**Kick-off: digital micro servo for radio-controlled models**

A hobby brand wants a digital micro servo to sell under its own name, and we will build it under contract: 50,000 a year. Its customers fly small aerobatic models and break weaker servos. It sells in the upper middle of the market, so cost matters, but feel and looks come before the last saving.

**What it must do**
- At 6 V at the plug, pull 1.5 kg on a 10 mm arm at stall (0.147 N m), and turn 60° in 0.10 s. Draw no more than 3.7 W at stall.
- Hold about 0.05 N m steadily in flight. A jammed control surface must not burn it out.
- Drive at least 80° each side of neutral. A horn forced past its travel must not wreck the inside.
- Lost motion at the horn: 1° at most.
- Mass: 13 g, lead and plug not counted.

**What it must fit**
- Models have a cut-out of 23.3 × 12.4 mm, with fixing screws of 2 mm, 28.6 mm apart. The lead goes through first. There is room for 20 mm below the mounting face, 13 mm above it and 36 mm along it.
- Existing horns: 21-tooth spline, 4.9 mm across, M2 screw, at least 3 mm of spline showing.
- Receiver: 4.8 to 6 V, pulses of 1 to 2 ms, three 0.64 mm square pins at 2.54 mm. Lead at least 150 mm; a tug on it must not reach the electronics.

**Use and looks**
Dry-weather flying, with vibration and hard landings; no waterproofing. The brand's bright metallic blue must show and must not flake. Its label, at least 9 × 5.5 mm, must be readable with the servo mounted.

**Who makes it**
A general small-parts maker: presswork, casting, machining, grinding, gear cutting from module 0.3 up, moulding in plastics, rubber and metal powder, heat treatment, finishing and board assembly. Motors, bearings and fasteners come from trade suppliers.

**Design reasoning**

### What the horn asks of the motor

A pull of 1.5 kg on 10 mm is 14.7 N × 0.010 m = 0.147 N m. Sixty degrees in 0.10 s is 100 rpm. The same 14.7 N also pulls the shaft sideways, and I take it at the top of the spline.

A brushed can motor of 8 × 10 × 12 mm fits the width: 10 mm, 0.12 mm of glue gap a side and two 0.88 mm walls make 12.0 mm in the 12.4 mm cut-out. It runs free at 26,000 rpm and stalls at 1.25 mN m and 0.65 A on 6 V. A ratio of 222:1 puts it at 22,170 rpm when the output turns at 100 rpm.

Lead and bridge take about 0.56 Ω, which leaves 0.61 A and 1.17 mN m at stall. At an assumed 62% for four meshes, 1.17 × 222 × 0.62 = 161 mN m. That is about 10% over the target, so friction at the output matters.

### Fitting 222:1 into a 23.3 mm hole

The motor stands upright beside the position sensor, both under a gear deck. Lying down, the motor takes 12 mm of length and the sensor 8.4 mm. With 0.8 mm end walls in a 23.3 mm hole, 1.3 mm is left for a bush and pinion that need 1.9 mm, and the first mesh would have to turn a corner.

Four gear stages in a row need 5.25 + 6 + 6 + 6 = 23.25 mm between the motor and output axes alone. So I fold the train over two axes 6.0 mm apart. The first and third gears run on a fixed pin, and the second runs free on the output's own spindle.

Three stages would save a gear. With 9:31 last and 11:59 first, the middle one would need 12:1. Sharing the step evenly over the first two still needs 8:1 each; at 6.0 mm centres and module 0.15 that is a 9-tooth pinion with only about 0.05 mm of metal between its root and the bore for a 1 mm pin. Four stages it is: 11:59, 12:48, 15:45 and 9:31, in modules 0.15, 0.2, 0.2 and 0.3.

### Teeth sized for stall

The last mesh carries 0.147 / 0.00465 = 31.6 N, on 2.0 mm of face at module 0.3. I estimate 270 MPa at the tooth root, which calls for hardened steel. That is at stall; the shock of a hard landing has still to be worked out for teeth and pin. Small pinions are shifted outward and their wheels inward by the same amount, which thickens the pinion roots and keeps the centres.

Modules 0.15 and 0.2 lie below what the shop can cut. Bought wheels and pinions would also need a staked joint in each of 150,000 gears a year. Each compound gear is therefore one metal injection moulding in 42CrMo4, reamed and hardened. Sintered teeth are less exact than cut ones, which is the main risk to smooth running. Feel is therefore not shown yet: the first mouldings have to be measured and run before release. The motor pinion is parted off drawn brass pinion rod.

The gear pin is a 1 × 10 mm hardened dowel, held at both ends. Taking its supports at the middle of each seat, the last mesh gives 33.6 N × 5.2 × 2.58 / 7.78 = 58 N mm, or 590 MPa. A hardened dowel bears that; a soft pin would not.

### One shaft for horn, stop and sensor

The output shaft is one piece: spline, 31-tooth gear, stop lug and a thin spindle down to the sensor. The spindle's flat always lies opposite the lug, so neutral cannot be assembled wrongly. It is stainless steel 420, metal injection moulded, then turned, tapped, hardened and ground on its journals. Hardness stops at about 34 HRC to suit the M2 thread.

Horn pull and the last mesh together put up to 14.7 × 14.55 / 9.45 + 33.6 × 5.65 / 9.45 = 43 N on the upper bearing. A plain bore of 5 mm with friction of 0.15 would cost 43 × 0.15 × 2.5 = 16 mN m, more than the whole 14 mN m margin. So the shaft runs in an MR85 (5 × 8 × 2 mm, static rating 120 N). Below it a 601X (1.5 × 6 × 2.5 mm, 98 N) sees up to 21 N. A shoulder on the spindle stands on its inner ring, so the push that fits a horn bypasses the second gear. End play is 0.15 mm.

The controller spreads pulses of 1 to 2 ms over 90° each way and holds there on anything shorter or longer. The usual scaling would turn them into about 45 to 50° each way, at least 30° short of the brief. At 95° the lug meets the end of a track in the top cover, 40° before a 270° potentiometer runs out. At stall that is 0.147 / 0.00446 = 33 N on about 1 mm².

### A blue band that costs weight

The case has three layers. The middle one holds motor, sensor and lower bearing, and shows all round. I mill it from 6061 bar and anodise it blue. A die casting would be cheaper, but casting alloys do not take a bright dyed anodising, and paint can flake. In glass-filled nylon the layer would weigh half of its 3.3 g and meet the mass target, but it would lose the metallic blue and insulate the motor. I would keep the metal, but the extra weight is for the brand to accept.

Both covers are PA6-GF30, moulded in straight-pull tools, with 0.5° of draft inside. The top cover carries 2.5 mm tabs, the upper bearing, the pin and a raised pad for a 10.1 × 6.3 mm label. A 14.7 N pull across the body, 11.6 mm above the mounting face, tilts the tabs about their side edges, 6 mm from the fixing screws, and loads the two together by 14.7 × 11.6 / 6 = 28 N.

The upper bearing's outer ring is thin, and a full press could use up its clearance. Eight ribs, 0.4 mm wide, stand 0.02 mm into it instead.

### Board, lead and a jammed surface

One FR4 board lies across the bottom. The motor's tags and the potentiometer's pins are soldered straight into it, so neither needs wires. The board also carries the H-bridge, and a polyester film keeps the motor can off the copper.

After 2 s of stall the controller cuts the drive to a third. That leaves (2 V)² / 9.8 Ω = 0.4 W of heat and about 0.05 N m, the steady flight load.

The 180 mm three-core lead is glued into a rubber grommet. The case screws squeeze its neck by 0.3 mm, and ears behind the wall take a tug.

### Built upside down

The top cover lies in a nest. Bearing, pin, output shaft and gears 3, 2 and 1 go in from above, each gear onto an axle that already stands. The middle case follows with its bearing already pressed in by the outer ring, then motor, potentiometer, board, grommet and bottom cover. Four 1.2 × 18 mm screws form their threads in the top cover. Neutral is stored while the board is still open. For service, the same four screws free the top cover with its gears, and the soldered parts stay in the middle case.

### Check against the brief

- **Stall torque 0.147 N m:** to be tested; 0.161 expected, if the gears reach 62%.
- **60° in 0.10 s:** to be tested; 0.096 s estimated from rest.
- **3.7 W:** to be tested; 6² / 9.8 = 3.7 W, with no margin. A reversal at full speed draws about twice that for an instant.
- **Steady load and jam:** to be tested for motor temperature.
- **Travel:** met; pulses of 1 to 2 ms reach 0.5 ms each side of neutral, and 0.5 ms × 180° per ms = 90° each way, against the 80° asked.
- **Forced horn:** to be tested. At 0.5 N m the nylon stop would see about 112 MPa, the weak spot in a crash. Moist PA6-GF30 bears little more, so the lug and its track need a larger face, or the cover a metal stop, before release; neither is in the model yet.
- **Lost motion 1°:** to be tested; about 0.9° estimated.
- **Mass 13 g:** missed. Covers 2.1, middle case 3.3, motor 3.1, gears and pin 1.2, output 2.0, bearings 0.6, electronics 0.7 and screws 0.8 make 13.8 g. Question to the brand, to be settled before release: is 13.8 g acceptable for the anodised band, or should it be nylon, at about 12 g and without the metallic blue? The model still has the metal band.
- **Cut-out:** met for the case, 22.9 × 12.0 mm. The grommet's flange stands out another 0.8 mm, so the servo has to go in lead end first, at a tilt, and the rubber may have to give; that is to be tested.
- **Room:** met; 17.4 mm below the mounting face over the screw heads, 11.6 mm above it without a horn, 32.2 mm along it.
- **Fixing screws:** met, 2.2 mm holes 28.6 mm apart.
- **Horns:** met, 3.3 mm of spline showing.
- **Receiver and lead:** met for plug, voltage and 180 mm length; the tug is to be tested.
- **Blue and label:** met for the label, 10.1 × 6.3 mm against 9 × 5.5 mm, on top. The blue shows on the loose servo; once it is mounted, the band lies below the mounting face and only the label is in view. Whether that is enough is a second question to the brand, still open.
- **Dry weather:** met; the seams have no seals, so it must stay out of water. Vibration and hard landings are to be tested.
- **Cost:** not costed; the price of a set at 50,000 a year, with the milled band, has to be worked out.

design.py (build123d, millimetres) builds the pieces and their assembly, and ends with product, the parts list, where each made piece names the folder of its shop programs. Its other words: bodies: what moves as one, the first standing still; joins: how the copies of a body hold; joints: a tree, each at 0 in the pose drawn; stops: copies that meet at the end of a range; couples: gears, screws, belts and cables; cables: drawn only; order: each copy with the way it comes from, and how far; show: about six seconds of the product at work; in_place: wound, tied or threaded where it sits; yearly: how many are made in a year; spec: the ratings, loads, sizes and flows of such a product; drives: what moves each axis; tools: tool points with their payload.

FILE: design.py
"""Digital micro servo: 13 g, metal gears, two ball bearings, 0.147 N m and 60 degrees in 0.10 s at 6 V."""

import math
from collections import namedtuple

from build123d import *


# Case, with heights above the floor. The servo stands on the heads of its case screws.
LENGTH, WIDTH, CORNER_R = 22.9, 12, 0.8
BASE_Z, HEAD_SEAT_Z, LOW_SEAM_Z, HIGH_SEAM_Z = 0.3, 1.0, 4.2, 15.3
SHOULDER_Z, TURRET_Z, SPLINE_Z = 22.3, 25.7, 29.0
WALL = 0.8
INNER_DRAFT = 0.5
PILOT_PLAY = 0.06  # a side, between the middle case and each cover
LEAD_IN, INNER_R = 0.15, 0.25
PRESS = 0.01  # by which the reamed bore of the pinion is under the motor's shaft
SEAT_PRESS, JOURNAL_PLAY = 0.01, 0.005  # each bearing is pressed in by its outer ring, and the output (g5) slides into both

# Gear train, 222 to 1. Each pinion has the profile shift, and its wheel the same shift negative; the teeth of both are thinned for backlash.
Stage = namedtuple("Stage", "module pinion wheel shift face thinning")
STAGE_1 = Stage(0.15, 11, 59, 0.5, 0.7, 0.02)
STAGE_2 = Stage(0.2, 12, 48, 0.5, 0.8, 0.02)
STAGE_3 = Stage(0.2, 15, 45, 0.5, 1.0, 0.02)
STAGE_4 = Stage(0.3, 9, 31, 0.45, 2.0, 0.01)
PRESSURE_ANGLE, PINION_ADDENDUM = 20, 0.9  # the pinions' tips are shortened to keep a land
WHEEL_GAP = 0.25  # between wheels that pass over each other
END_PLAY = 0.15  # under the moulded cover: of the two gears on the pin, and of the output between its bearings
GEAR_2_END_PLAY = 0.08  # on the spindle, whose shoulder keeps all thrust off this gear
PINION_OVERHANG = 0.05  # above the wheel that it drives
GEAR_HUB_D, GEAR_FOOT_D, WEB, WEB_RIM_D, WEB_HUB_D = 2, 2.8, 0.5, 7.3, 3.8
RUNNING_PLAY = 0.03  # of a gear on its pin or spindle

# Axes, on the centre plane
OUTPUT_Y = 5.5
PIN_Y = OUTPUT_Y - STAGE_4.module * (STAGE_4.pinion + STAGE_4.wheel) / 2
MOTOR_Y = PIN_Y - STAGE_1.module * (STAGE_1.pinion + STAGE_1.wheel) / 2
RATED_ARM = 10  # where a horn carries the rated 1.5 kg
TRAVEL, OVERTRAVEL = 90, 5  # each way: the most that the controller drives, and from there to the stop

# Bought parts inside
UPPER_BEARING = (5, 8, 2)  # MR85: bore, outside, width; static rating 120 N
LOWER_BEARING = (1.5, 6, 2.5)  # 601X, static rating 98 N: it takes the push that fits a horn
PIN_D, GEAR_PIN_LENGTH = 1, 10  # ISO 8734
PIN_PRESS, PIN_PLAY = 0.01, 0.02  # of the gear pin: in the cover, whose nylon bears 1 % of strain, and in the deck
MOTOR_D, MOTOR_FLATS, MOTOR_LENGTH, MOTOR_CORNER_R = 10, 8, 12, 1
MOTOR_BUSH_D, MOTOR_BUSH_HEIGHT, MOTOR_SHAFT_D = 3, 0.7, 0.8
MOTOR_TAG_D, MOTOR_TAG_LENGTH, MOTOR_TAG_PITCH = 0.7, 1.2, 6.4
ARMATURE_D, ARMATURE_LENGTH = 6.2, 6
MOTOR_BUSH_PLAY, UNIT_PLAY, UNIT_GAP = 0.03, 0.05, 0.03
POT_SIDE, POT_HEIGHT, POT_HUB_D, POT_DISC_D = 8.4, 3, 2.8, 7
POT_LEG_X, POT_LEG_THICKNESS, POT_LEG_WIDTH, POT_LEG_LENGTH = 3.4, 1, 4.4, 6.9
POT_PIN_D, POT_PIN_PITCH, POT_PIN_LENGTH = 0.5, 1.5, 1.2
POT_GRIP, POT_MOUTH = 0.01, 0.3  # the acetal rotor grips the spindle's flat without lost motion, behind a lead-in
SCREW_D, SCREW_LENGTH, SCREW_PITCH = 1.2, 18, 0.4
SCREW_HEAD_D, SCREW_HEAD_R, SCREW_X, SCREW_Y = 2.4, 0.45, 4.7, 10.15
SCREW_THREAD_LENGTH, SCREW_POINT, CROSS_WIDTH, CROSS_DEPTH = 5, 0.25, 0.35, 0.6
SCREW_WAY_D, SCREW_HOLE_D, SCREW_PILOT_D, SCREW_PILOT_DEPTH = 1.4, 1.3, 1, 4.2
SCREW_PLACES = [(i * SCREW_X, j * SCREW_Y) for j in (-1, 1) for i in (-1, 1)]

# Middle case
SPIGOT_HEIGHT, BOSS_D, BOSS_HEIGHT, TONGUE_HEIGHT = 0.4, 2.2, 0.15, 0.6
POCKET_R, MOTOR_PLAY, POT_PLAY = 2.1, 0.12, 0.08  # each play is a side, and takes the glue
CAVITY_Z, POT_SEAT_Z, MOTOR_SEAT_Z = 11.9, 12.6, 14.8
SPINDLE_WAY_D, PIN_SEAT_DEPTH, PIN_GRIP = 4.4, 2.3, 1.9
SEAM_CHAMFER = 0.15
DECK_Z = HIGH_SEAM_Z + SPIGOT_HEIGHT
CAVITY_END = -MOTOR_Y + MOTOR_FLATS / 2 + MOTOR_PLAY

# Undersides of the wheels, from the deck up
GEAR_1_Z = DECK_Z + BOSS_HEIGHT
GEAR_2_Z = GEAR_1_Z + STAGE_1.face + WHEEL_GAP
GEAR_3_Z = GEAR_2_Z + STAGE_2.face + WHEEL_GAP
OUTPUT_Z = GEAR_3_Z + STAGE_3.face + WHEEL_GAP
CEILING_Z = OUTPUT_Z + STAGE_4.face + PINION_OVERHANG + WHEEL_GAP
MOTOR_PINION_Z, MOTOR_PINION_LENGTH = DECK_Z - 0.1, 1.2
MOTOR_PINION_BORE = MOTOR_SHAFT_D - PRESS
GEAR_PIN_Z = GEAR_1_Z - PIN_GRIP

# Top cover
COVER_DRAFT, EDGE_R = 2, 0.2
TAB_Z, TAB_THICKNESS, TAB_SPAN, TAB_HOLE_D, TAB_HOLE_PITCH = 17.4, 2.5, 32.2, 2.2, 28.6
TURRET_D, LOBE_D, LOBE_BLEND_R, TURRET_DRAFT, SHAFT_HOLE_D = 11.4, 5.1, 0.5, 1, 5.3
SLOPE_Y, SLOPE_BLEND_R, NOSE_Z = -3, 15, 21.1
PAD_WIDTH, PAD_FRONT_Y, PAD_SIDE_ANGLE, PAD_FRONT_ANGLE = 10.9, -10.2, 10, 28
LABEL_WIDTH, LABEL_LENGTH, LABEL_R, LABEL_Y, FILM = 10.1, 6.3, 0.4, -6.55, 0.1
GEAR_ROOM_D, ROOM_SLOPE_Y, ROOM_NOSE_Z = 10.1, -2.4, 20.3
TRACK_D, BEARING_RELIEF_D = 9.9, 6.6
RIB_COUNT, RIB_WIDTH, RIB_LEAD_IN = 8, 0.4, 0.3  # crush ribs in the seat of the upper bearing
RIB_CRUSH, SEAT_PLAY = 0.02, 0.05  # a side, at the ribs and between them: a light press, so that the thin ring keeps its clearance
UPPER_BEARING_Z = TURRET_Z - WALL - UPPER_BEARING[2]

# Bottom cover
BASE_DRAFT, BASE_CORNER_R, RECESS, RECESS_R = 0.5, 0.5, 3.1, 1.4
BASE_ROOM_WIDTH, BASE_ROOM_LENGTH, POST_R = 10.3, 21.2, 1.28
TONGUE_WIDTH = 2 * (SCREW_X - POST_R - PILOT_PLAY)
TONGUE_END = BASE_ROOM_LENGTH / 2 - PILOT_PLAY

# Output shaft and spindle. The spline takes the horns of 21-tooth micro servos, held by an M2 screw.
SPLINE_D, SPLINE_ROOT_D, SPLINE_TEETH, SPLINE_CHAMFER = 4.9, 4.3, 21, 0.2
HORN_THREAD_D, HORN_THREAD_PITCH, HORN_MOUTH_D = 2, 0.4, 2.3
HORN_THREAD_DEPTH, HORN_DRILL_DEPTH = 3.8, 5
SPLINE_LENGTH, HUB_D = 4, 5.6
JOURNAL_D = UPPER_BEARING[0] - JOURNAL_PLAY
HUB_TOP_Z = UPPER_BEARING_Z - END_PLAY
OUTPUT_RECESS_D, OUTPUT_RECESS_HUB_D, OUTPUT_RECESS_DEPTH = 6.8, 3.2, 1.2
LUG_R, LUG_ANGLE, LUG_STEP = 4.85, 35, 0.1  # the stop lug, whose top lies a step under the hub's
GEAR_2_BORE, SPINDLE_D, SPINDLE_LENGTH, SPINDLE_POINT = 2, LOWER_BEARING[0], 9, 0.35
SPINDLE_FLAT, SPINDLE_FLAT_LENGTH = 0.45, 2.8  # from the axis

# Control board. It hangs on the motor's tags and the potentiometer's pins, clear of the bottom cover all round.
BOARD_WIDTH, BOARD_FRONT_Y, BOARD_REAR_Y, BOARD_THICKNESS, BOARD_CORNER = 9.5, -7.25, 9.1, 0.8, 1.4
BOARD_TOP_Z = MOTOR_SEAT_Z - MOTOR_LENGTH - FILM
BOARD_Z = BOARD_TOP_Z - BOARD_THICKNESS
TAG_HOLE_D, POT_HOLE_D, LEAD_PAD_Y = 0.9, 0.8, 7.8
TAG_PLACES = [(i * MOTOR_TAG_PITCH / 2, MOTOR_Y) for i in (-1, 1)]
POT_PIN_PLACES = [(POT_LEG_X, OUTPUT_Y + i * POT_PIN_PITCH) for i in (-1, 0, 1)]
INSULATOR_LENGTH, INSULATOR_R = 5.7, 0.5
INSULATOR_Y = BOARD_FRONT_Y + INSULATOR_LENGTH / 2

# Lead, band and plug. The plug is the JR type, for 0.64 square pins at 2.54.
CORE_D, CORE_PITCH = 1.2, 1.27
LEAD_Z = BOARD_TOP_Z + CORE_D / 2
BAND_AT, BAND_BORE, BAND_WALL, BAND_LENGTH, BAND_R = (2, 59, 7.1), 3.7, 1.1, 2.4, 0.7
PLUG_WIDTH, PLUG_LENGTH, PLUG_HEIGHT, PLUG_PITCH = 7.9, 14, 2.6, 2.54
PLUG_AT, PLUG_YAW, PLUG_ROLL = (3.7, 74.5, 6.9), -12, -29
WINDOW_Y, WINDOW_WIDTH, WINDOW_LENGTH = 10.5, 1.5, 2.6
PLUG_KEY, PLUG_MOUTH, PLUG_PIN, PLUG_PIN_DEPTH = 0.5, 0.9, 0.64, 5
LATCH_Y, LATCH_SIZE = 8, (1.2, 1, 0.3)
CONTACT_SIDE, CONTACT_START, CONTACT_LENGTH = 1.7, 2, 11
CRIMP_LENGTH, WAIST_Y, WAIST_LENGTH = 4, 5, 3

# Grommet. The case screws squeeze its neck on the lead, in a notch across the lower seam.
NECK_WIDTH, NECK_HEIGHT, NECK_SQUEEZE = 5.4, 2.8, 0.3
NOTCH_HEIGHT = NECK_HEIGHT - NECK_SQUEEZE
EAR_WIDTH, EAR_HEIGHT, EAR_LENGTH = 6.7, 1.6, 1.1
FLANGE_WIDTH, FLANGE_HEIGHT, FLANGE_LENGTH, FLANGE_R = 6.6, 4, 0.8, 0.8

UP, DOWN = (0, 0, 1), (0, 0, -1)
ON_FLOOR = (Align.CENTER, Align.CENTER, Align.MIN)
HANGING = (Align.CENTER, Align.CENTER, Align.MAX)


def tan(degrees):
    return math.tan(math.radians(degrees))


def polar(radius, angle):
    return radius * math.cos(angle), radius * math.sin(angle)


def involute_teeth(module, count, shift, thinning, addendum=1.0):
    """Outline of a spur gear, with a tooth on +x."""
    pitch_r, alpha = module * count / 2, math.radians(PRESSURE_ANGLE)
    base_r, root_r, tip_r = pitch_r * math.cos(alpha), pitch_r - (1.25 - shift) * module, pitch_r + (addendum + shift) * module
    thickness = module * (math.pi / 2 + 2 * shift * math.tan(alpha)) - thinning

    def half_angle(radius):
        roll = math.acos(min(1, base_r / radius))
        return thickness / (2 * pitch_r) + math.tan(alpha) - alpha - math.tan(roll) + roll

    radii = [root_r + (tip_r - root_r) * k / 5 for k in range(6)]
    rising, falling = ([polar(r, side * half_angle(r)) for r in radii] for side in (-1, 1))
    with BuildLine() as tooth:
        Spline(rising)
        Line(rising[-1], falling[-1])
        Spline(falling)
        Line(falling[0], polar(root_r, 2 * math.pi / count - half_angle(root_r)))
    return Face(Wire([edge.rotate(Axis.Z, 360 * k / count) for k in range(count) for edge in tooth.edges()]))


def pinion_outline(stage):
    return involute_teeth(stage.module, stage.pinion, stage.shift, stage.thinning, PINION_ADDENDUM)


def wheel_outline(stage):
    return involute_teeth(stage.module, stage.wheel, -stage.shift, stage.thinning)


def sector(radius, angle, middle):
    """A slice of a disc, so many degrees wide about the bearing middle."""
    with BuildSketch() as outline:
        with BuildLine():
            rim = CenterArc((0, 0), radius, middle - angle / 2, angle)
            Polyline(rim @ 1, (0, 0), rim @ 0)
        make_face()
    return outline.sketch


def motor_outline(corner_r, play=0.0, stretch=0.0):
    """The flat-sided section of the motor, grown by play and drawn out along y by stretch."""
    with BuildSketch() as outline:
        if stretch:
            SlotCenterToCenter(stretch, MOTOR_D + 2 * play, rotation=90)
        else:
            Circle(MOTOR_D / 2 + play)
        Rectangle(2 * MOTOR_D, MOTOR_FLATS + 2 * play + stretch, mode=Mode.INTERSECT)
        rows = outline.vertices().group_by(Axis.Y)
        fillet(rows[0] + rows[-1], corner_r)
    return outline.sketch


def turret_outline():
    """The top of the turret, with the lobe over the gear pin blended into it."""
    with BuildSketch() as outline:
        for y, d, toward_other in ((OUTPUT_Y, TURRET_D, -90), (PIN_Y, LOBE_D, 90)):
            with Locations(Location((0, y), toward_other)):
                Circle(d / 2)
        fillet(outline.vertices(), LOBE_BLEND_R)
    return outline.sketch


def top_cover_outside():
    """The top cover before it is hollowed: skirt, tabs, sloping shoulder, label pad, turret and lobe."""
    tab_top_z = TAB_Z + TAB_THICKNESS
    with BuildPart() as cover:
        with BuildSketch(Plane.XY.offset(TAB_Z)):
            Rectangle(WIDTH, LENGTH)
        extrude(amount=SHOULDER_Z - TAB_Z, taper=COVER_DRAFT)
        with BuildSketch(Plane.YZ):
            Polygon((SLOPE_Y, SHOULDER_Z), (-LENGTH / 2, SHOULDER_Z), (-LENGTH / 2, NOSE_Z), align=None)
        extrude(amount=WIDTH, both=True, mode=Mode.SUBTRACT)
        fillet([e for e in cover.edges() if abs(e.center().Y - SLOPE_Y) < EDGE_R], SLOPE_BLEND_R)
        fillet([e for e in cover.edges() if e.center().Z > TAB_Z + EDGE_R and (abs(e.center().X) > EDGE_R or abs(e.center().Y) > LENGTH / 2 - WALL)], EDGE_R)

        with BuildSketch(Plane.XY.offset(TAB_Z)):
            RectangleRounded(WIDTH, TAB_SPAN, CORNER_R)
        tabs = extrude(amount=TAB_THICKNESS, taper=COVER_DRAFT, mode=Mode.PRIVATE)
        add(tabs.solid().fillet(EDGE_R, tabs.edges().group_by(Axis.Z)[-1]))
        with BuildSketch(Plane.XY.offset(HIGH_SEAM_Z)):
            RectangleRounded(WIDTH, LENGTH, CORNER_R)
        extrude(amount=TAB_Z - HIGH_SEAM_Z)

        for z, drop in ((NOSE_Z - EDGE_R, SHOULDER_Z - NOSE_Z + EDGE_R), (SHOULDER_Z, 0)):
            front_y = PAD_FRONT_Y - drop * tan(PAD_FRONT_ANGLE)
            with BuildSketch(Plane.XY.offset(z)):
                with Locations((0, (front_y + PIN_Y) / 2)):
                    Rectangle(PAD_WIDTH + 2 * drop * tan(PAD_SIDE_ANGLE), PIN_Y - front_y)
        pad = loft(mode=Mode.PRIVATE)
        add(pad.solid().fillet(EDGE_R, [e for e in pad.edges() if e.center().Z > NOSE_Z and e.center().Y < SLOPE_Y]))

        turret = extrude(Pos(0, 0, TURRET_Z) * turret_outline(), TURRET_Z - tab_top_z, DOWN, taper=-TURRET_DRAFT, mode=Mode.PRIVATE)
        add(turret.solid().fillet(EDGE_R, turret.edges().group_by(Axis.Z)[-1]))

        with BuildSketch(Plane.XY.offset(SHOULDER_Z)):
            with Locations((0, LABEL_Y)):
                RectangleRounded(LABEL_WIDTH + FILM, LABEL_LENGTH + FILM, LABEL_R)
        extrude(amount=-FILM, mode=Mode.SUBTRACT)
    return cover.part


def make_top_cover():
    bore_r, rib_r, seat_top_z = UPPER_BEARING[1] / 2 + SEAT_PLAY, UPPER_BEARING[1] / 2 - RIB_CRUSH, UPPER_BEARING_Z + UPPER_BEARING[2]
    with BuildPart() as rib:
        with BuildSketch(Plane.XZ):
            Polygon((bore_r + SEAT_PLAY, UPPER_BEARING_Z), (bore_r + SEAT_PLAY, seat_top_z), (rib_r, seat_top_z), (rib_r, UPPER_BEARING_Z + RIB_LEAD_IN), align=None)
        extrude(amount=RIB_WIDTH / 2, both=True)

    with BuildPart() as room:
        with BuildSketch(Plane.XY.offset(HIGH_SEAM_Z)):
            SlotCenterToCenter(2 * OUTPUT_Y, GEAR_ROOM_D, rotation=90)
        extrude(amount=CEILING_Z - HIGH_SEAM_Z, taper=INNER_DRAFT)
        with BuildSketch(Plane.YZ):
            Polygon((ROOM_SLOPE_Y, CEILING_Z), (-LENGTH / 2, CEILING_Z), (-LENGTH / 2, ROOM_NOSE_Z), align=None)
        extrude(amount=WIDTH, both=True, mode=Mode.SUBTRACT)
        fillet([e for e in room.edges() if e.center().Z > ROOM_NOSE_Z and abs(e.center().Y - ROOM_SLOPE_Y) > INNER_R], INNER_R)
        # Track of the stop lug, whose flanks meet its ends face to face
        extrude(Pos(0, OUTPUT_Y, UPPER_BEARING_Z) * sector(TRACK_D / 2, 2 * (TRAVEL + OVERTRAVEL) + LUG_ANGLE, 90), UPPER_BEARING_Z - OUTPUT_Z, DOWN)
        # Seat of the upper bearing; its floor bears on the outer ring only.
        with BuildSketch(Plane.XZ.offset(-OUTPUT_Y)):
            Polygon((0, CEILING_Z), (bore_r + (seat_top_z - CEILING_Z) * tan(INNER_DRAFT), CEILING_Z), (bore_r, seat_top_z),
                    (BEARING_RELIEF_D / 2, seat_top_z), (BEARING_RELIEF_D / 2, seat_top_z + END_PLAY), (SHAFT_HOLE_D / 2, seat_top_z + END_PLAY),
                    (SHAFT_HOLE_D / 2, TURRET_Z), (0, TURRET_Z), align=None)
        revolve(axis=Axis((0, OUTPUT_Y, 0), UP))

    with BuildPart() as cover:
        add(top_cover_outside())
        add(room.part, mode=Mode.SUBTRACT)
        with Locations((0, OUTPUT_Y)):
            with PolarLocations(0, RIB_COUNT):
                add(rib.part)
        with Locations(Plane((0, PIN_Y, CEILING_Z), z_dir=DOWN)):
            CounterSinkHole((PIN_D - PIN_PRESS) / 2, PIN_D / 2 + LEAD_IN, GEAR_PIN_Z + GEAR_PIN_LENGTH - CEILING_Z, 90)
        with Locations(*[Plane((x, y, HIGH_SEAM_Z), z_dir=DOWN) for x, y in SCREW_PLACES]):
            CounterSinkHole(SCREW_PILOT_D / 2, SCREW_HOLE_D / 2, SCREW_PILOT_DEPTH, 60)
        with BuildSketch(Plane.XY.offset(TAB_Z)):
            with GridLocations(0, TAB_HOLE_PITCH, 1, 2):
                Circle(TAB_HOLE_D / 2)
        extrude(amount=TAB_THICKNESS, mode=Mode.SUBTRACT)
    return cover.part


def make_middle_case():
    with BuildPart() as case:
        with BuildSketch(Plane.XY.offset(LOW_SEAM_Z)):
            RectangleRounded(WIDTH, LENGTH, CORNER_R)
        extrude(amount=HIGH_SEAM_Z - LOW_SEAM_Z)
        chamfer(case.edges().group_by(Axis.Z)[0], SEAM_CHAMFER)

        # The gear deck is the spigot that locates the top cover
        with BuildSketch(Plane.XY.offset(HIGH_SEAM_Z)):
            SlotCenterToCenter(2 * OUTPUT_Y, GEAR_ROOM_D - 2 * PILOT_PLAY, rotation=90)
        extrude(amount=SPIGOT_HEIGHT)
        chamfer(case.edges().group_by(Axis.Z)[-1], LEAD_IN)
        with Locations((0, PIN_Y, DECK_Z)):
            Cylinder(BOSS_D / 2, BOSS_HEIGHT, align=ON_FLOOR)

        # Two tongues locate the bottom cover; the notch for the grommet divides the rear one
        with BuildSketch(Plane.XY.offset(LOW_SEAM_Z)):
            with GridLocations(0, CAVITY_END + TONGUE_END, 1, 2):
                Rectangle(TONGUE_WIDTH, TONGUE_END - CAVITY_END)
        extrude(amount=-TONGUE_HEIGHT)
        with Locations((0, LENGTH / 2, LEAD_Z)):
            Box(NECK_WIDTH, LENGTH / 2, NOTCH_HEIGHT, mode=Mode.SUBTRACT)

        # Cavity, and the keyed seats of motor and potentiometer
        extrude(Pos(0, 0, LOW_SEAM_Z) * motor_outline(POCKET_R, MOTOR_PLAY, -2 * MOTOR_Y), CAVITY_Z - LOW_SEAM_Z, mode=Mode.SUBTRACT)
        extrude(Pos(0, MOTOR_Y, CAVITY_Z) * motor_outline(POCKET_R, MOTOR_PLAY), MOTOR_SEAT_Z - CAVITY_Z, mode=Mode.SUBTRACT)
        with BuildSketch(Plane.XY.offset(CAVITY_Z)):
            with Locations((0, OUTPUT_Y)):
                RectangleRounded(POT_SIDE + 2 * POT_PLAY, POT_SIDE + 2 * POT_PLAY, POCKET_R)
        extrude(amount=POT_SEAT_Z - CAVITY_Z, mode=Mode.SUBTRACT)

        # Bores of the three axes
        with Locations((0, MOTOR_Y, DECK_Z)):
            Hole(MOTOR_BUSH_D / 2)
        with Locations((0, OUTPUT_Y, DECK_Z)):
            CounterSinkHole((LOWER_BEARING[1] - SEAT_PRESS) / 2, LOWER_BEARING[1] / 2 + LEAD_IN, LOWER_BEARING[2], 90)
            Hole(SPINDLE_WAY_D / 2)
        with Locations((0, PIN_Y, GEAR_1_Z)):
            CounterSinkHole((PIN_D + PIN_PLAY) / 2, PIN_D / 2 + LEAD_IN, PIN_SEAT_DEPTH, 90)
        with Locations(*[(x, y, HIGH_SEAM_Z) for x, y in SCREW_PLACES]):
            Hole(SCREW_WAY_D / 2)
    return case.part


def bottom_cover_outside():
    """The bottom cover before it is hollowed, with the four corner recesses for the screw heads."""
    with BuildPart() as cover:
        with BuildSketch(Plane.XY.offset(LOW_SEAM_Z)):
            RectangleRounded(WIDTH, LENGTH, BASE_CORNER_R)
        extrude(amount=BASE_Z - LOW_SEAM_Z, taper=BASE_DRAFT)
        fillet(cover.edges().group_by(Axis.Z)[0], EDGE_R)
        with BuildSketch(Plane.XY.offset(BASE_Z)):
            with GridLocations(WIDTH, LENGTH, 2, 2):
                RectangleRounded(2 * RECESS, 2 * RECESS, RECESS_R)
        extrude(amount=HEAD_SEAT_Z - BASE_Z, mode=Mode.SUBTRACT)
    return cover.part


def make_bottom_cover():
    floor_z = BASE_Z + WALL
    with BuildPart() as room:
        with BuildSketch(Plane.XY.offset(LOW_SEAM_Z)):
            Rectangle(BASE_ROOM_WIDTH, BASE_ROOM_LENGTH)
        extrude(amount=floor_z - LOW_SEAM_Z, taper=INNER_DRAFT)
        # Posts round the screws
        with BuildSketch(Plane.XY.offset(floor_z)):
            with GridLocations(WIDTH, LENGTH, 2, 2):
                RectangleRounded(WIDTH - 2 * (SCREW_X - POST_R), LENGTH - 2 * (SCREW_Y - POST_R), POST_R)
        extrude(amount=LOW_SEAM_Z - floor_z, mode=Mode.SUBTRACT)
        # The backs of the recesses
        with BuildSketch(Plane.XY.offset(floor_z)):
            with GridLocations(WIDTH, LENGTH, 2, 2):
                RectangleRounded(2 * (RECESS + WALL), 2 * (RECESS + WALL), RECESS_R + WALL)
        extrude(amount=HEAD_SEAT_Z + WALL - floor_z, mode=Mode.SUBTRACT)
        fillet(room.edges().group_by(Axis.Z)[0], INNER_R)

    with BuildPart() as cover:
        add(bottom_cover_outside())
        add(room.part, mode=Mode.SUBTRACT)
        chamfer(cover.faces().sort_by(Axis.Z)[-1].inner_wires()[0].edges(), LEAD_IN)
        with BuildSketch(Plane.XZ.offset(-LENGTH / 2)):  # notch for the grommet, with its lead-in
            x, z = NECK_WIDTH / 2, LEAD_Z - NOTCH_HEIGHT / 2
            half = [(x, z), (x, LOW_SEAM_Z - 2 * LEAD_IN), (x + LEAD_IN, LOW_SEAM_Z)]
            Polygon(*half, *[(-u, v) for u, v in reversed(half)], align=None)
        extrude(amount=2 * WALL, mode=Mode.SUBTRACT)
        with Locations(*[(x, y, LOW_SEAM_Z) for x, y in SCREW_PLACES]):
            Hole(SCREW_HOLE_D / 2)
    return cover.part


def compound_gear(wheel, pinion, bore_d, pinion_top, hub_d, hub_end):
    """A dished wheel on z = 0 with its pinion above it, and a thrust hub that ends at hub_end, above the pinion or under the wheel."""
    # The trade hobs wheel and pinion and stakes them together. This shop's hobs start at module 0.3, so they are one metal injection moulding
    with BuildPart() as gear:
        extrude(wheel_outline(wheel), wheel.face, UP)
        with BuildSketch(Plane.XY.offset(wheel.face)):
            Circle(WEB_RIM_D / 2)
            Circle(WEB_HUB_D / 2, mode=Mode.SUBTRACT)
        extrude(amount=WEB - wheel.face, mode=Mode.SUBTRACT)
        extrude(Pos(0, 0, wheel.face) * pinion_outline(pinion), pinion_top - wheel.face, UP)
        with BuildSketch():
            Circle(hub_d / 2)
        extrude(amount=hub_end)
        # The pin or spindle enters at the top, where the lead-in also takes the gate off the thrust face.
        with Locations((0, 0, max(pinion_top, hub_end))):
            CounterSinkHole(bore_d / 2, bore_d / 2 + LEAD_IN, counter_sink_angle=90)
    return gear.part


def make_first_gear():
    pinion_top = GEAR_2_Z + STAGE_2.face + PINION_OVERHANG - GEAR_1_Z
    return compound_gear(STAGE_1, STAGE_2, PIN_D + RUNNING_PLAY, pinion_top, GEAR_HUB_D, GEAR_3_Z - GEAR_1_Z)


def make_second_gear():
    pinion_top = OUTPUT_Z - GEAR_2_END_PLAY - GEAR_2_Z
    return compound_gear(STAGE_2, STAGE_3, GEAR_2_BORE, pinion_top, GEAR_FOOT_D, DECK_Z - GEAR_2_Z)


def make_third_gear():
    pinion_top = OUTPUT_Z + STAGE_4.face + PINION_OVERHANG - GEAR_3_Z
    return compound_gear(STAGE_3, STAGE_4, PIN_D + RUNNING_PLAY, pinion_top, GEAR_HUB_D, CEILING_Z - END_PLAY - GEAR_3_Z)


def make_motor_pinion():
    with BuildPart() as pinion:
        extrude(pinion_outline(STAGE_1), MOTOR_PINION_LENGTH, UP)
        Hole(MOTOR_PINION_BORE / 2)
    return pinion.part


def spindle_profile(stock=0.0):
    """Radius and height along the spindle, from its point: the journal in the lower bearing, the shoulder that stands on it, and the second gear's axle."""
    r, axle_r = (SPINDLE_D - JOURNAL_PLAY) / 2 + stock, (GEAR_2_BORE - RUNNING_PLAY) / 2 + stock
    shoulder_z = DECK_Z - OUTPUT_Z - stock
    return [(r - SPINDLE_POINT, -SPINDLE_LENGTH), (r, SPINDLE_POINT - SPINDLE_LENGTH), (r, shoulder_z), (axle_r, shoulder_z), (axle_r, 0)]


def output_blank(journal_stock=0.0, spindle_stock=0.0):
    """The output shaft without its hole and flat. The gear stands on z = 0, with a tooth on +x and the stop lug on -x."""
    hub_top, top = HUB_TOP_Z - OUTPUT_Z, SPLINE_Z - OUTPUT_Z
    spline_z, journal_r = top - SPLINE_LENGTH, JOURNAL_D / 2 + journal_stock
    # Spline and gear are formed by metal injection moulding, as this shop has no hob for the spline
    with BuildPart() as shaft:
        with BuildSketch(Plane.XY.offset(spline_z)):
            Polygon(*[polar((SPLINE_ROOT_D if k % 2 else SPLINE_D) / 2, k * math.pi / SPLINE_TEETH) for k in range(2 * SPLINE_TEETH)], align=None)
        extrude(amount=SPLINE_LENGTH)
        with BuildSketch(Plane.XZ):
            land_r = SPLINE_D / 2 - SPLINE_CHAMFER
            Polygon((land_r, top), (land_r + 1, top - 1), (land_r + 1, top), align=None)
        revolve(axis=Axis.Z, mode=Mode.SUBTRACT)
        with BuildSketch(Plane.XZ):  # spindle, hub and journal
            Polygon((0, -SPINDLE_LENGTH), *spindle_profile(spindle_stock), (HUB_D / 2, 0), (HUB_D / 2, hub_top), (journal_r, hub_top), (journal_r, spline_z), (0, spline_z), align=None)
        revolve(axis=Axis.Z)
        extrude(wheel_outline(STAGE_4), STAGE_4.face, UP)
        extrude(sector(LUG_R, LUG_ANGLE, 180), hub_top - LUG_STEP, UP)  # over teeth that never mesh
        with BuildSketch():
            Circle(OUTPUT_RECESS_D / 2)
            Circle(OUTPUT_RECESS_HUB_D / 2, mode=Mode.SUBTRACT)
        extrude(amount=OUTPUT_RECESS_DEPTH, mode=Mode.SUBTRACT)
    return shaft.part


def make_output_shaft():
    """Spline, gear, stop lug and spindle are one piece, so the flat that turns the potentiometer always lies opposite the lug."""
    with BuildPart() as shaft:
        add(output_blank())
        with Locations((0, 0, SPLINE_Z - OUTPUT_Z)):
            CounterSinkHole(HORN_THREAD_D / 2, HORN_MOUTH_D / 2, HORN_THREAD_DEPTH, 90)
            Hole((HORN_THREAD_D - HORN_THREAD_PITCH) / 2, HORN_DRILL_DEPTH)
        with Locations((SPINDLE_FLAT, 0, -SPINDLE_LENGTH)):
            Box(SPINDLE_D, SPINDLE_D, SPINDLE_FLAT_LENGTH, align=(Align.MIN, Align.CENTER, Align.MIN), mode=Mode.SUBTRACT)
    return shaft.part


def make_label():
    with BuildPart() as label:
        with BuildSketch():
            RectangleRounded(LABEL_WIDTH, LABEL_LENGTH, LABEL_R)
        extrude(amount=FILM)
    return label.part


def make_insulating_film():
    with BuildPart() as film:  # covers all of the board that lies under the motor, pads included
        with BuildSketch():
            RectangleRounded(BOARD_WIDTH, INSULATOR_LENGTH, INSULATOR_R)
            with Locations(*[(x, y - INSULATOR_Y) for x, y in TAG_PLACES]):
                Circle(TAG_HOLE_D / 2, mode=Mode.SUBTRACT)
        extrude(amount=FILM)
    return film.part


def grommet_outside():
    """The lead runs along y, and the outer face of the case lies on y = 0. Two ears behind the cover's wall take a pull."""
    wall_y = TONGUE_END - LENGTH / 2
    with BuildPart() as grommet:
        with BuildSketch(Plane.XZ):
            RectangleRounded(FLANGE_WIDTH, FLANGE_HEIGHT, FLANGE_R)
        extrude(amount=-FLANGE_LENGTH)
        with BuildSketch(Plane.XZ):
            RectangleRounded(NECK_WIDTH, NECK_HEIGHT, INNER_R)
        extrude(amount=EAR_LENGTH - wall_y)
        with BuildSketch(Plane.XZ.offset(-wall_y)):
            with Locations((0, (EAR_HEIGHT - NECK_HEIGHT) / 2)):
                RectangleRounded(EAR_WIDTH, EAR_HEIGHT, INNER_R)
        extrude(amount=EAR_LENGTH)
    return grommet.part


def ribbon_outline():
    with BuildSketch(Plane.XZ) as outline:
        SlotCenterToCenter(2 * CORE_PITCH, CORE_D)
    return outline.sketch


def make_grommet():
    with BuildPart() as grommet:
        add(grommet_outside())
        extrude(ribbon_outline(), LENGTH, both=True, mode=Mode.SUBTRACT)
    return grommet.part


def board_corners(inset=0.0):
    """The rear corners are cut off to clear the screw posts."""
    x, front, rear = BOARD_WIDTH / 2 - inset, BOARD_FRONT_Y + inset, BOARD_REAR_Y - inset
    half = [(x, front), (x, rear - BOARD_CORNER), (x - BOARD_CORNER, rear)]
    return half + [(-u, v) for u, v in reversed(half)]


def make_control_board():
    with BuildPart() as board:
        with BuildSketch():
            Polygon(*board_corners(), align=None)
            with Locations(*TAG_PLACES):
                Circle(TAG_HOLE_D / 2, mode=Mode.SUBTRACT)
            with Locations(*POT_PIN_PLACES):
                Circle(POT_HOLE_D / 2, mode=Mode.SUBTRACT)
        extrude(amount=BOARD_THICKNESS)
    return board.part


def make_motor_can():
    """Can, magnets, bushes and the plastic end cap that holds the tags, hanging from the front face at z = 0."""
    with BuildPart() as can:
        extrude(motor_outline(MOTOR_CORNER_R), -MOTOR_LENGTH)
        chamfer(can.edges().group_by(Axis.Z)[-1], 2 * LEAD_IN)
        Cylinder((MOTOR_BUSH_D - MOTOR_BUSH_PLAY) / 2, MOTOR_BUSH_HEIGHT, align=ON_FLOOR)
        chamfer(can.edges().group_by(Axis.Z)[-1], LEAD_IN)
        with Locations((0, 0, -WALL)):
            Cylinder(ARMATURE_D / 2 + LEAD_IN, MOTOR_LENGTH - 3 * WALL, align=HANGING, mode=Mode.SUBTRACT)
        with Locations((0, 0, MOTOR_BUSH_HEIGHT)):
            Hole((MOTOR_SHAFT_D + UNIT_PLAY) / 2, MOTOR_BUSH_HEIGHT + MOTOR_LENGTH - WALL / 2)
        with Locations(*[(x, 0, -MOTOR_LENGTH) for x, _ in TAG_PLACES]):
            Cylinder(MOTOR_TAG_D / 2, MOTOR_TAG_LENGTH, align=HANGING)
    return can.part


def make_motor_rotor():
    """Shaft, three-slot armature and commutator."""
    foot_z, tip_z = WALL / 2 - MOTOR_LENGTH + UNIT_PLAY, MOTOR_PINION_Z + MOTOR_PINION_LENGTH - MOTOR_SEAT_Z
    with BuildPart() as rotor:
        with BuildSketch(Plane.XY.offset(-2 * WALL)):
            Circle(ARMATURE_D / 2)
            with PolarLocations(ARMATURE_D / 2, 3):
                Rectangle(ARMATURE_D / 2, WALL, mode=Mode.SUBTRACT)
        extrude(amount=-ARMATURE_LENGTH)
        with Locations((0, 0, -WALL - UNIT_PLAY)):
            Cylinder(MOTOR_SHAFT_D, MOTOR_LENGTH - 3 * WALL - 2 * UNIT_PLAY, align=HANGING)
        with Locations((0, 0, foot_z)):
            Cylinder(MOTOR_SHAFT_D / 2, tip_z - foot_z, align=ON_FLOOR)
    return rotor.part


def make_pot_body():
    """Square body with the carbon track, standing on z = 0; a leg carries its three pins down to the board."""
    with BuildPart() as body:
        with BuildSketch():
            RectangleRounded(POT_SIDE, POT_SIDE, POCKET_R)
        extrude(amount=POT_HEIGHT)
        chamfer(body.edges().group_by(Axis.Z)[-1], LEAD_IN)
        with Locations((0, 0, POT_HEIGHT / 3)):
            Cylinder((POT_DISC_D + UNIT_PLAY) / 2, POT_HEIGHT / 3, align=ON_FLOOR, mode=Mode.SUBTRACT)
        Hole((POT_HUB_D + UNIT_PLAY) / 2)
        with Locations((POT_LEG_X, 0)):
            Box(POT_LEG_THICKNESS, POT_LEG_WIDTH, POT_LEG_LENGTH, align=HANGING)
        with Locations(*[(x, y - OUTPUT_Y, -POT_LEG_LENGTH) for x, y in POT_PIN_PLACES]):
            Cylinder(POT_PIN_D / 2, POT_PIN_LENGTH, align=HANGING)
        chamfer(body.edges().group_by(Axis.Z)[0], LEAD_IN)
    return body.part


def make_pot_rotor():
    """Wiper disc on a hub whose D-shaped hole takes the spindle."""
    with BuildPart() as rotor:
        Cylinder(POT_HUB_D / 2, POT_HEIGHT, align=ON_FLOOR)
        with Locations((0, 0, POT_HEIGHT / 2)):
            Cylinder(POT_DISC_D / 2, POT_HEIGHT / 3 - UNIT_PLAY)
        with BuildSketch():
            Circle(SPINDLE_D / 2)
            with Locations((SPINDLE_FLAT - POT_GRIP, 0)):
                Rectangle(SPINDLE_D, SPINDLE_D, align=(Align.MIN, Align.CENTER), mode=Mode.SUBTRACT)
        extrude(amount=POT_HEIGHT, mode=Mode.SUBTRACT)
        chamfer(rotor.faces().sort_by(Axis.Z)[-1].inner_wires()[0].edges(), POT_MOUTH)
    return rotor.part


def inner_ring(bore, outside, width):
    with BuildPart() as ring:
        Cylinder(bore / 2 + (outside - bore) / 7, width, align=ON_FLOOR)
        Hole(bore / 2)
    return ring.part


def outer_ring(bore, outside, width):
    """With the balls and cage as a recessed band inside it."""
    rim = (outside - bore) / 7
    with BuildPart() as ring:
        Cylinder(outside / 2, width, align=ON_FLOOR)
        Hole(outside / 2 - rim)
        with Locations((0, 0, width / 2)):
            Cylinder(outside / 2 - rim, width - 2 * LEAD_IN)
        Hole(bore / 2 + rim + UNIT_GAP)
    return ring.part


def make_gear_pin():
    with BuildPart() as pin:
        Cylinder(PIN_D / 2, GEAR_PIN_LENGTH, align=ON_FLOOR)
        chamfer(pin.edges().filter_by(GeomType.CIRCLE), PIN_D / 10)
    return pin.part


def make_case_screw():
    """Pan head on z = 0, shank toward -z."""
    with BuildPart() as screw:
        Cylinder(SCREW_HEAD_D / 2, HEAD_SEAT_Z, align=ON_FLOOR)
        fillet(screw.edges().group_by(Axis.Z)[-1], SCREW_HEAD_R)
        Cylinder(SCREW_D / 2, SCREW_LENGTH, align=HANGING)
        chamfer(screw.edges().group_by(Axis.Z)[0], SCREW_POINT)
        with BuildSketch(Plane.XY.offset(HEAD_SEAT_Z)):  # cross recess
            Rectangle(SCREW_D, CROSS_WIDTH)
            Rectangle(CROSS_WIDTH, SCREW_D)
        extrude(amount=-CROSS_DEPTH, mode=Mode.SUBTRACT)
    return screw.part


def make_plug_housing():
    """The wires enter at y = 0, the pins at the far end; a latch in each cavity holds a contact."""
    with BuildPart() as housing:
        Box(PLUG_WIDTH, PLUG_LENGTH, PLUG_HEIGHT, align=(Align.CENTER, Align.MIN, Align.CENTER))
        chamfer(housing.edges().filter_by(Axis.Y).group_by(Axis.Z)[0], PLUG_KEY)
        with GridLocations(PLUG_PITCH, 0, 3, 1):
            Box(CONTACT_SIDE, CONTACT_START + CONTACT_LENGTH, CONTACT_SIDE, align=(Align.CENTER, Align.MIN, Align.CENTER), mode=Mode.SUBTRACT)
            Box(PLUG_MOUTH, PLUG_LENGTH, PLUG_MOUTH, align=(Align.CENTER, Align.MIN, Align.CENTER), mode=Mode.SUBTRACT)
            with Locations((0, WINDOW_Y, 0)):
                Box(WINDOW_WIDTH, WINDOW_LENGTH, PLUG_HEIGHT, align=ON_FLOOR, mode=Mode.SUBTRACT)
            with Locations((0, LATCH_Y, CONTACT_SIDE / 2)):
                Box(*LATCH_SIZE, align=HANGING)
    return housing.part


def make_plug_contact():
    """Crimp barrel, a waist for the latch, and the box that takes the pin."""
    with BuildPart() as contact:
        Box(CONTACT_SIDE, CONTACT_LENGTH, CONTACT_SIDE, align=(Align.CENTER, Align.MIN, Align.CENTER))
        with Locations((0, WAIST_Y, 0)):
            Box(CONTACT_SIDE, WAIST_LENGTH, CONTACT_SIDE, align=ON_FLOOR, mode=Mode.SUBTRACT)
        with BuildSketch(Plane.XZ):
            Circle(CORE_D / 2)
        extrude(amount=-CRIMP_LENGTH, mode=Mode.SUBTRACT)
        with BuildSketch(Plane.XZ.offset(-CONTACT_LENGTH)):
            Rectangle(PLUG_PIN, PLUG_PIN)
        extrude(amount=PLUG_PIN_DEPTH, mode=Mode.SUBTRACT)
    return contact.part


def make_band():
    """A rubber ring as it sits, stretched round three layers of the lead; its axis is z."""
    with BuildPart() as band:
        with BuildSketch():
            RectangleRounded(BAND_BORE + 2 * BAND_WALL, BAND_BORE + 2 * BAND_WALL, CORE_D + BAND_WALL)
            RectangleRounded(BAND_BORE, BAND_BORE, CORE_D / 2, mode=Mode.SUBTRACT)
        extrude(amount=BAND_LENGTH / 2, both=True)
        faces = band.faces().sort_by(Axis.Z)
        fillet(faces[0].outer_wire().edges() + faces[-1].outer_wire().edges(), BAND_R)
    return band.part


def meshing_turn(stage, wheel_turn, toward_pinion):
    """How far a pinion is turned about z to mesh with its wheel; toward_pinion is the bearing from the wheel's axis."""
    return toward_pinion + 180 + 180 / stage.pinion - (wheel_turn - toward_pinion) * stage.wheel / stage.pinion


OUTPUT_TURN = -90
GEAR_3_TURN = meshing_turn(STAGE_4, OUTPUT_TURN, -90)
GEAR_2_TURN = meshing_turn(STAGE_3, GEAR_3_TURN, 90)
GEAR_1_TURN = meshing_turn(STAGE_2, GEAR_2_TURN, -90)
MOTOR_TURN = meshing_turn(STAGE_1, GEAR_1_TURN, -90)
PLUG_PLACE = Pos(PLUG_AT) * Rot(0, 0, PLUG_YAW) * Rot(0, PLUG_ROLL, 0)
POT_Z = POT_SEAT_Z - POT_HEIGHT


def lead_core(k):
    """The way of core k (-1 signal, 0 plus, 1 ground): from its pad, through the grommet, folded twice in the band, into its contact."""
    (x, y, z), half = BAND_AT, BAND_LENGTH / 2
    out, back = (0, 1, 0), (0, -1, 0)
    # Each point: the middle of the ribbon, its heading, and its roll about y in degrees
    ribbon = [((0, LEAD_PAD_Y - 0.5, LEAD_Z), out, 0), ((0, LENGTH / 2 + 2 * FLANGE_LENGTH, LEAD_Z), out, 0),
              ((0, 34, 2.6), out, 15), ((1.2, 49, 4.6), (0.1, 1, 0.2), 15), ((x, y - half, z - CORE_PITCH), out, 0), ((x, y + half, z - CORE_PITCH), out, 0),
              # The first fold lies under the plug
              ((4.4, 68, 3.4), (0.4, 1, -0.35), -20), ((7.4, 77.5, 1.4), (0.2, 1, 0), PLUG_ROLL), ((6.9, 80, 3.2), (-0.5, 0, 0.9), PLUG_ROLL), ((5.4, 77.5, 5), (-0.2, -1, 0), PLUG_ROLL),
              ((3.3, 68, 5.6), (-0.2, -1, 0.15), -20), ((x, y + half, z), back, 0), ((x, y - half, z), back, 0), ((1.2, 47, 5.9), (-0.1, -1, -0.18), 15),
              ((0, 32, 3.9), back, 15), ((-0.1, 28.2, 7.5), UP, 25), ((-0.3, 32, 11), out, 40), ((0.9, 46, 9.2), (0.1, 1, -0.12), 40),
              ((x, y - half, z + CORE_PITCH), out, 0), ((x, y + half, z + CORE_PITCH), out, 0)]
    way = [["case", list((Pos(point) * Rot(0, roll, 0) * Pos(k * CORE_PITCH, 0, 0)).position), list(heading)] for point, heading, roll in ribbon]
    along = list(Plane(PLUG_PLACE).y_dir)
    return way + [["case", list((PLUG_PLACE * Pos(k * PLUG_PITCH, depth, 0)).position), along] for depth in (-1, CONTACT_START + CRIMP_LENGTH / 2)]

if __name__ == "__main__":
    screw, contact = make_case_screw(), make_plug_contact()
    assembly = Compound(children=[
        make_middle_case(),  # Middle case-1
        make_top_cover(),  # Top cover-1
        make_bottom_cover(),  # Bottom cover-1
        *[Location((x, y, HEAD_SEAT_Z), (180, 0, 0)) * screw for x, y in SCREW_PLACES],  # Case screw
        Location((0, LABEL_Y, SHOULDER_Z - FILM)) * make_label(),  # Label-1
        Location((0, OUTPUT_Y, OUTPUT_Z), (0, 0, OUTPUT_TURN)) * make_output_shaft(),  # Output shaft-1
        Location((0, OUTPUT_Y, UPPER_BEARING_Z)) * inner_ring(*UPPER_BEARING),  # Upper bearing inner ring-1
        Location((0, OUTPUT_Y, UPPER_BEARING_Z)) * outer_ring(*UPPER_BEARING),  # Upper bearing outer ring-1
        Location((0, OUTPUT_Y, DECK_Z - LOWER_BEARING[2])) * inner_ring(*LOWER_BEARING),  # Lower bearing inner ring-1
        Location((0, OUTPUT_Y, DECK_Z - LOWER_BEARING[2])) * outer_ring(*LOWER_BEARING),  # Lower bearing outer ring-1
        Location((0, PIN_Y, GEAR_PIN_Z)) * make_gear_pin(),  # Gear pin-1
        Location((0, PIN_Y, GEAR_3_Z), (0, 0, GEAR_3_TURN)) * make_third_gear(),  # Third gear-1
        Location((0, OUTPUT_Y, GEAR_2_Z), (0, 0, GEAR_2_TURN)) * make_second_gear(),  # Second gear-1
        Location((0, PIN_Y, GEAR_1_Z), (0, 0, GEAR_1_TURN)) * make_first_gear(),  # First gear-1
        Location((0, MOTOR_Y, MOTOR_PINION_Z), (0, 0, MOTOR_TURN)) * make_motor_pinion(),  # Motor pinion-1
        Location((0, MOTOR_Y, MOTOR_SEAT_Z)) * make_motor_can(),  # Motor can-1
        Location((0, MOTOR_Y, MOTOR_SEAT_Z)) * make_motor_rotor(),  # Motor rotor-1
        Location((0, OUTPUT_Y, POT_Z)) * make_pot_body(),  # Potentiometer body-1
        Location((0, OUTPUT_Y, POT_Z), (0, 0, OUTPUT_TURN)) * make_pot_rotor(),  # Potentiometer rotor-1
        Location((0, 0, BOARD_Z)) * make_control_board(),  # Control board-1
        Location((0, INSULATOR_Y, BOARD_TOP_Z)) * make_insulating_film(),  # Insulating film-1
        Location((0, LENGTH / 2, LEAD_Z)) * make_grommet(),  # Grommet-1
        PLUG_PLACE * make_plug_housing(),  # Plug housing-1
        *[PLUG_PLACE * Pos(k * PLUG_PITCH, CONTACT_START, 0) * contact for k in (-1, 0, 1)],  # Plug contact
        Location(BAND_AT, (90, 0, 0)) * make_band(),  # Band-1
    ])

MOTOR = "brushed DC micro motor 8 x 10 x 12, 6 V, 26000 rpm, stall 1.25 mN m at 0.65 A"
POTENTIOMETER = "servo potentiometer 5k linear, 8.4 x 8.4 x 3, 270 degrees, D-hole rotor, board pins on a leg"

product = {
    "name": "Digital micro servo",
    "yearly": 50000,
    "pieces": {
        "Middle case": {"folder": "middle_case", "material": "aluminium 6061-T6", "finish": "#0a78d2 anodised aluminium"},
        "Top cover": {"folder": "top_cover", "material": "PA6-GF30", "finish": "#1e1e20 plastic"},
        "Bottom cover": {"folder": "bottom_cover", "material": "PA6-GF30", "finish": "#1e1e20 plastic"},
        "Label": {"folder": "label", "material": "PET", "finish": "#0c0c0e gloss plastic"},
        "Output shaft": {"folder": "output_shaft", "material": "stainless steel 420", "finish": "stainless steel"},
        "First gear": {"folder": "first_gear", "material": "alloy steel 42CrMo4", "finish": "steel"},
        "Second gear": {"folder": "second_gear", "material": "alloy steel 42CrMo4", "finish": "steel"},
        "Third gear": {"folder": "third_gear", "material": "alloy steel 42CrMo4", "finish": "steel"},
        "Motor pinion": {"folder": "motor_pinion", "material": "brass C360", "finish": "brass"},
        "Control board": {"folder": "control_board", "material": "FR4", "finish": "green plastic"},
        "Insulating film": {"folder": "insulating_film", "material": "PET", "finish": "#d8b030 plastic"},
        "Grommet": {"folder": "grommet", "material": "rubber NBR", "finish": "black rubber"},
        "Case screw": {"bought": "thread-forming pan head screw 1.2 x 18, cross recess", "material": "steel", "finish": "blackened steel",
                       "threads": [{"male": True, "d": SCREW_D, "pitch": -SCREW_PITCH, "from": [0, 0, SCREW_THREAD_LENGTH - SCREW_LENGTH], "to": [0, 0, -SCREW_LENGTH]}]},
        "Gear pin": {"bought": "hardened dowel pin 1 m6 x 10, steel, ISO 8734", "material": "bearing steel 100Cr6", "finish": "steel"},
        "Upper bearing inner ring": {"bought": "ball bearing MR85, 5 x 8 x 2", "material": "steel", "finish": "steel", "grams": 0.1},
        "Upper bearing outer ring": {"bought": "ball bearing MR85, 5 x 8 x 2", "material": "steel", "finish": "steel", "grams": 0.2},
        "Lower bearing inner ring": {"bought": "ball bearing 601X, 1.5 x 6 x 2.5", "material": "steel", "finish": "steel", "grams": 0.07},
        "Lower bearing outer ring": {"bought": "ball bearing 601X, 1.5 x 6 x 2.5", "material": "steel", "finish": "steel", "grams": 0.25},
        "Motor can": {"bought": MOTOR, "material": "steel", "finish": "zinc steel", "grams": 2.3},
        "Motor rotor": {"bought": MOTOR, "material": "steel", "finish": "copper", "grams": 0.8},
        "Potentiometer body": {"bought": POTENTIOMETER, "material": "PBT-GF30", "finish": "#2e7d4f plastic", "grams": 0.3},
        "Potentiometer rotor": {"bought": POTENTIOMETER, "material": "acetal (POM)", "finish": "white plastic", "grams": 0.05},
        "Plug housing": {"bought": "JR servo plug, 3-way, 2.54 pitch", "material": "PA6", "finish": "#1e1e20 plastic", "grams": 0.2},
        "Plug contact": {"bought": "crimp socket contact for JR servo plug, 28 AWG, 3 A", "material": "brass C260", "finish": "brass", "grams": 0.05},
        "Band": {"bought": "rubber band 4 x 2.4 x 1.1", "material": "rubber", "finish": "black rubber", "grams": 0.05},
    },
    # The inner rings of both bearings are sliding fits on the output, and turn with it by friction
    "bodies": {
        "case": ["Middle case-1"],
        "output": ["Output shaft-1", "Upper bearing inner ring-1", "Lower bearing inner ring-1", "Potentiometer rotor-1"],
        "third gear": ["Third gear-1"],
        "second gear": ["Second gear-1"],
        "first gear": ["First gear-1"],
        "rotor": ["Motor rotor-1", "Motor pinion-1"],
    },
    "joins": [
        ["Gear pin-1", "Top cover-1", "press"],
        ["Lower bearing outer ring-1", "Middle case-1", "press"],
        ["Upper bearing outer ring-1", "Top cover-1", "press"],  # into the crush ribs
        ["Motor can-1", "Middle case-1", "glue"],
        ["Potentiometer body-1", "Middle case-1", "glue"],
        ["Control board-1", "Motor can-1", "solder"],
        ["Control board-1", "Potentiometer body-1", "solder"],
        ["Insulating film-1", "Control board-1", "glue"],
        ["Label-1", "Top cover-1", "glue"],
        ["Motor pinion-1", "Motor rotor-1", "press"],
        *[[f"Plug contact-{k}", "Plug housing-1", "snap"] for k in (1, 2, 3)],
    ],
    "joints": [
        {"name": "output", "type": "hinge", "on": "case", "moves": "output", "at": [0, OUTPUT_Y, UPPER_BEARING_Z], "axis": UP, "range": [-TRAVEL, TRAVEL]},
        {"name": "third gear", "type": "hinge", "on": "case", "moves": "third gear", "at": [0, PIN_Y, GEAR_3_Z], "axis": UP},
        {"name": "second gear", "type": "hinge", "on": "case", "moves": "second gear", "at": [0, OUTPUT_Y, GEAR_2_Z], "axis": UP},
        {"name": "first gear", "type": "hinge", "on": "case", "moves": "first gear", "at": [0, PIN_Y, GEAR_1_Z], "axis": UP},
        {"name": "rotor", "type": "hinge", "on": "case", "moves": "rotor", "at": [0, MOTOR_Y, MOTOR_SEAT_Z], "axis": UP},
    ],
    "stops": [{"joint": "output", "at": way * (TRAVEL + OVERTRAVEL), "between": ["Output shaft-1", "Top cover-1"]} for way in (-1, 1)],
    # Teeth, bores and thrust faces run in a thin coat of grease
    "couples": [
        {"follows": "third gear", "drive": "output", "ratio": -STAGE_4.wheel / STAGE_4.pinion, "between": ["Third gear-1", "Output shaft-1"]},
        {"follows": "second gear", "drive": "third gear", "ratio": -STAGE_3.wheel / STAGE_3.pinion, "between": ["Second gear-1", "Third gear-1"]},
        {"follows": "first gear", "drive": "second gear", "ratio": -STAGE_2.wheel / STAGE_2.pinion, "between": ["First gear-1", "Second gear-1"]},
        {"follows": "rotor", "drive": "first gear", "ratio": -STAGE_1.wheel / STAGE_1.pinion, "between": ["Motor pinion-1", "First gear-1"]},
    ],
    # Peak and speed hold with 6 V at the plug: the motor's winding allows for the drop in lead and bridge, and for its run-up. There is no holding brake.
    "drives": [{"joint": "output", "by": ["Motor can-1", "Motor rotor-1"], "rated": 0.05, "peak": 0.147, "speed": 600, "brake": False}],
    # The 1.5 kg is the pull that stalls a 10 mm horn, not a weight that is carried; the horn is packed loose and left off
    "tools": [{"on": "Output shaft-1", "at": [0, OUTPUT_Y + RATED_ARM, SPLINE_Z], "payload_kg": 1.5}],
    # Rails: +6V, 4.8 to 6 V from the receiver through the plug and the red and brown cores (28 AWG), 0.61 A at stall and 1.2 A for an instant on reversal;
    #        +3V3, from the regulator U2, 5 mA, for the controller U1 and the potentiometer.
    # Motor: H-bridge Q1 to Q4 (1.5 A), each gate on its own line from U1 (the high sides through Q5 and Q6); its two tags are soldered into the board.
    #        After 2 s of stall U1 cuts the drive to a third, the rated torque.
    # Potentiometer: its three pins are soldered into the board; the wiper goes to an analogue input of U1.
    # Command: the orange core, through R5 to U1. There is no brake, fan or stop button: pulling the plug stops the drive.
    # The lead is one 180 mm ribbon of three bonded cores, glued into the grommet
    "cables": [{"d": CORE_D, "finish": colour, "through": lead_core(k)} for k, colour in ((-1, "#ff9a1a plastic"), (0, "#e5281c plastic"), (1, "#5a2a1e plastic"))],
    # The servo is built upside down, in a nest that holds the top cover: each gear drops on an axle that already stands, and no press goes through a bearing's balls.
    "order": [
        {"put": ["Top cover-1"]},
        {"put": ["Upper bearing inner ring-1", "Upper bearing outer ring-1"], "from": DOWN, "travel": 12},
        {"put": ["Gear pin-1"], "from": DOWN, "travel": 12},
        {"put": ["Output shaft-1"], "from": DOWN, "travel": 18},
        {"put": ["Third gear-1"], "from": DOWN, "travel": 14},
        {"put": ["Second gear-1"], "from": DOWN, "travel": 12},
        {"put": ["First gear-1"], "from": DOWN, "travel": 12},
        {"group": "case", "steps": [{"put": ["Middle case-1"]}, {"put": ["Lower bearing inner ring-1", "Lower bearing outer ring-1"], "from": UP, "travel": 5}]},
        {"put": ["@case"], "from": DOWN, "travel": 8},
        {"group": "motor", "steps": [{"put": ["Motor can-1", "Motor rotor-1"]}, {"put": ["Motor pinion-1"], "from": UP, "travel": 4}]},
        {"put": ["@motor"], "from": DOWN, "travel": 16},
        # The spindle's flat is in view here, and the potentiometer centres itself on the spindle before its glue sets.
        {"put": ["Potentiometer body-1", "Potentiometer rotor-1"], "from": DOWN, "travel": 14},
        # The lead, with the grommet on it, is soldered on before the board goes in; tags and pins are then soldered, and the neutral is stored, from the open side
        {"group": "board", "steps": [{"put": ["Control board-1"]}, {"put": ["Insulating film-1"], "from": UP, "travel": 3}]},
        {"put": ["@board"], "from": DOWN, "travel": 5},
        {"put": ["Grommet-1"], "from": DOWN, "travel": 5},
        {"put": ["Bottom cover-1"], "from": DOWN, "travel": 6},
        {"put": [f"Case screw-{k}" for k in (1, 2, 3, 4)], "from": DOWN, "travel": 20},
        {"put": ["Label-1"], "from": UP, "travel": 8},
        # The lead is bought with its plug fitted
        {"group": "plug", "steps": [{"put": ["Plug housing-1"]}, {"put": [f"Plug contact-{k}" for k in (1, 2, 3)], "from": list(-Plane(PLUG_PLACE).y_dir), "travel": 15}]},
        {"put": ["@plug"], "from": UP, "travel": 10},
        {"put": ["Band-1"], "in_place": "threaded"},
    ],
    "show": [
        {"move": {"output": 60}, "seconds": 1},
        {"move": {"output": -60}, "seconds": 1.4},
        {"move": {"output": TRAVEL}, "seconds": 1.4},
        {"move": {"output": -TRAVEL}, "seconds": 1.4},
        {"move": {"output": 0}, "seconds": 1},
    ],
    "spec": {
        "grams": 13, "volts": 6, "watts": 3.7,
        "mates": [["Top cover-1", f"holes {TAB_HOLE_PITCH}"], ["Output shaft-1", "M2"]],
        "loads": [{"joint": "output", "newton_metres": 0.147}, {"on": "Output shaft-1", "newtons": 14.7, "way": [1, 0, 0], "at": [0, OUTPUT_Y, SPLINE_Z]}],
    },
}
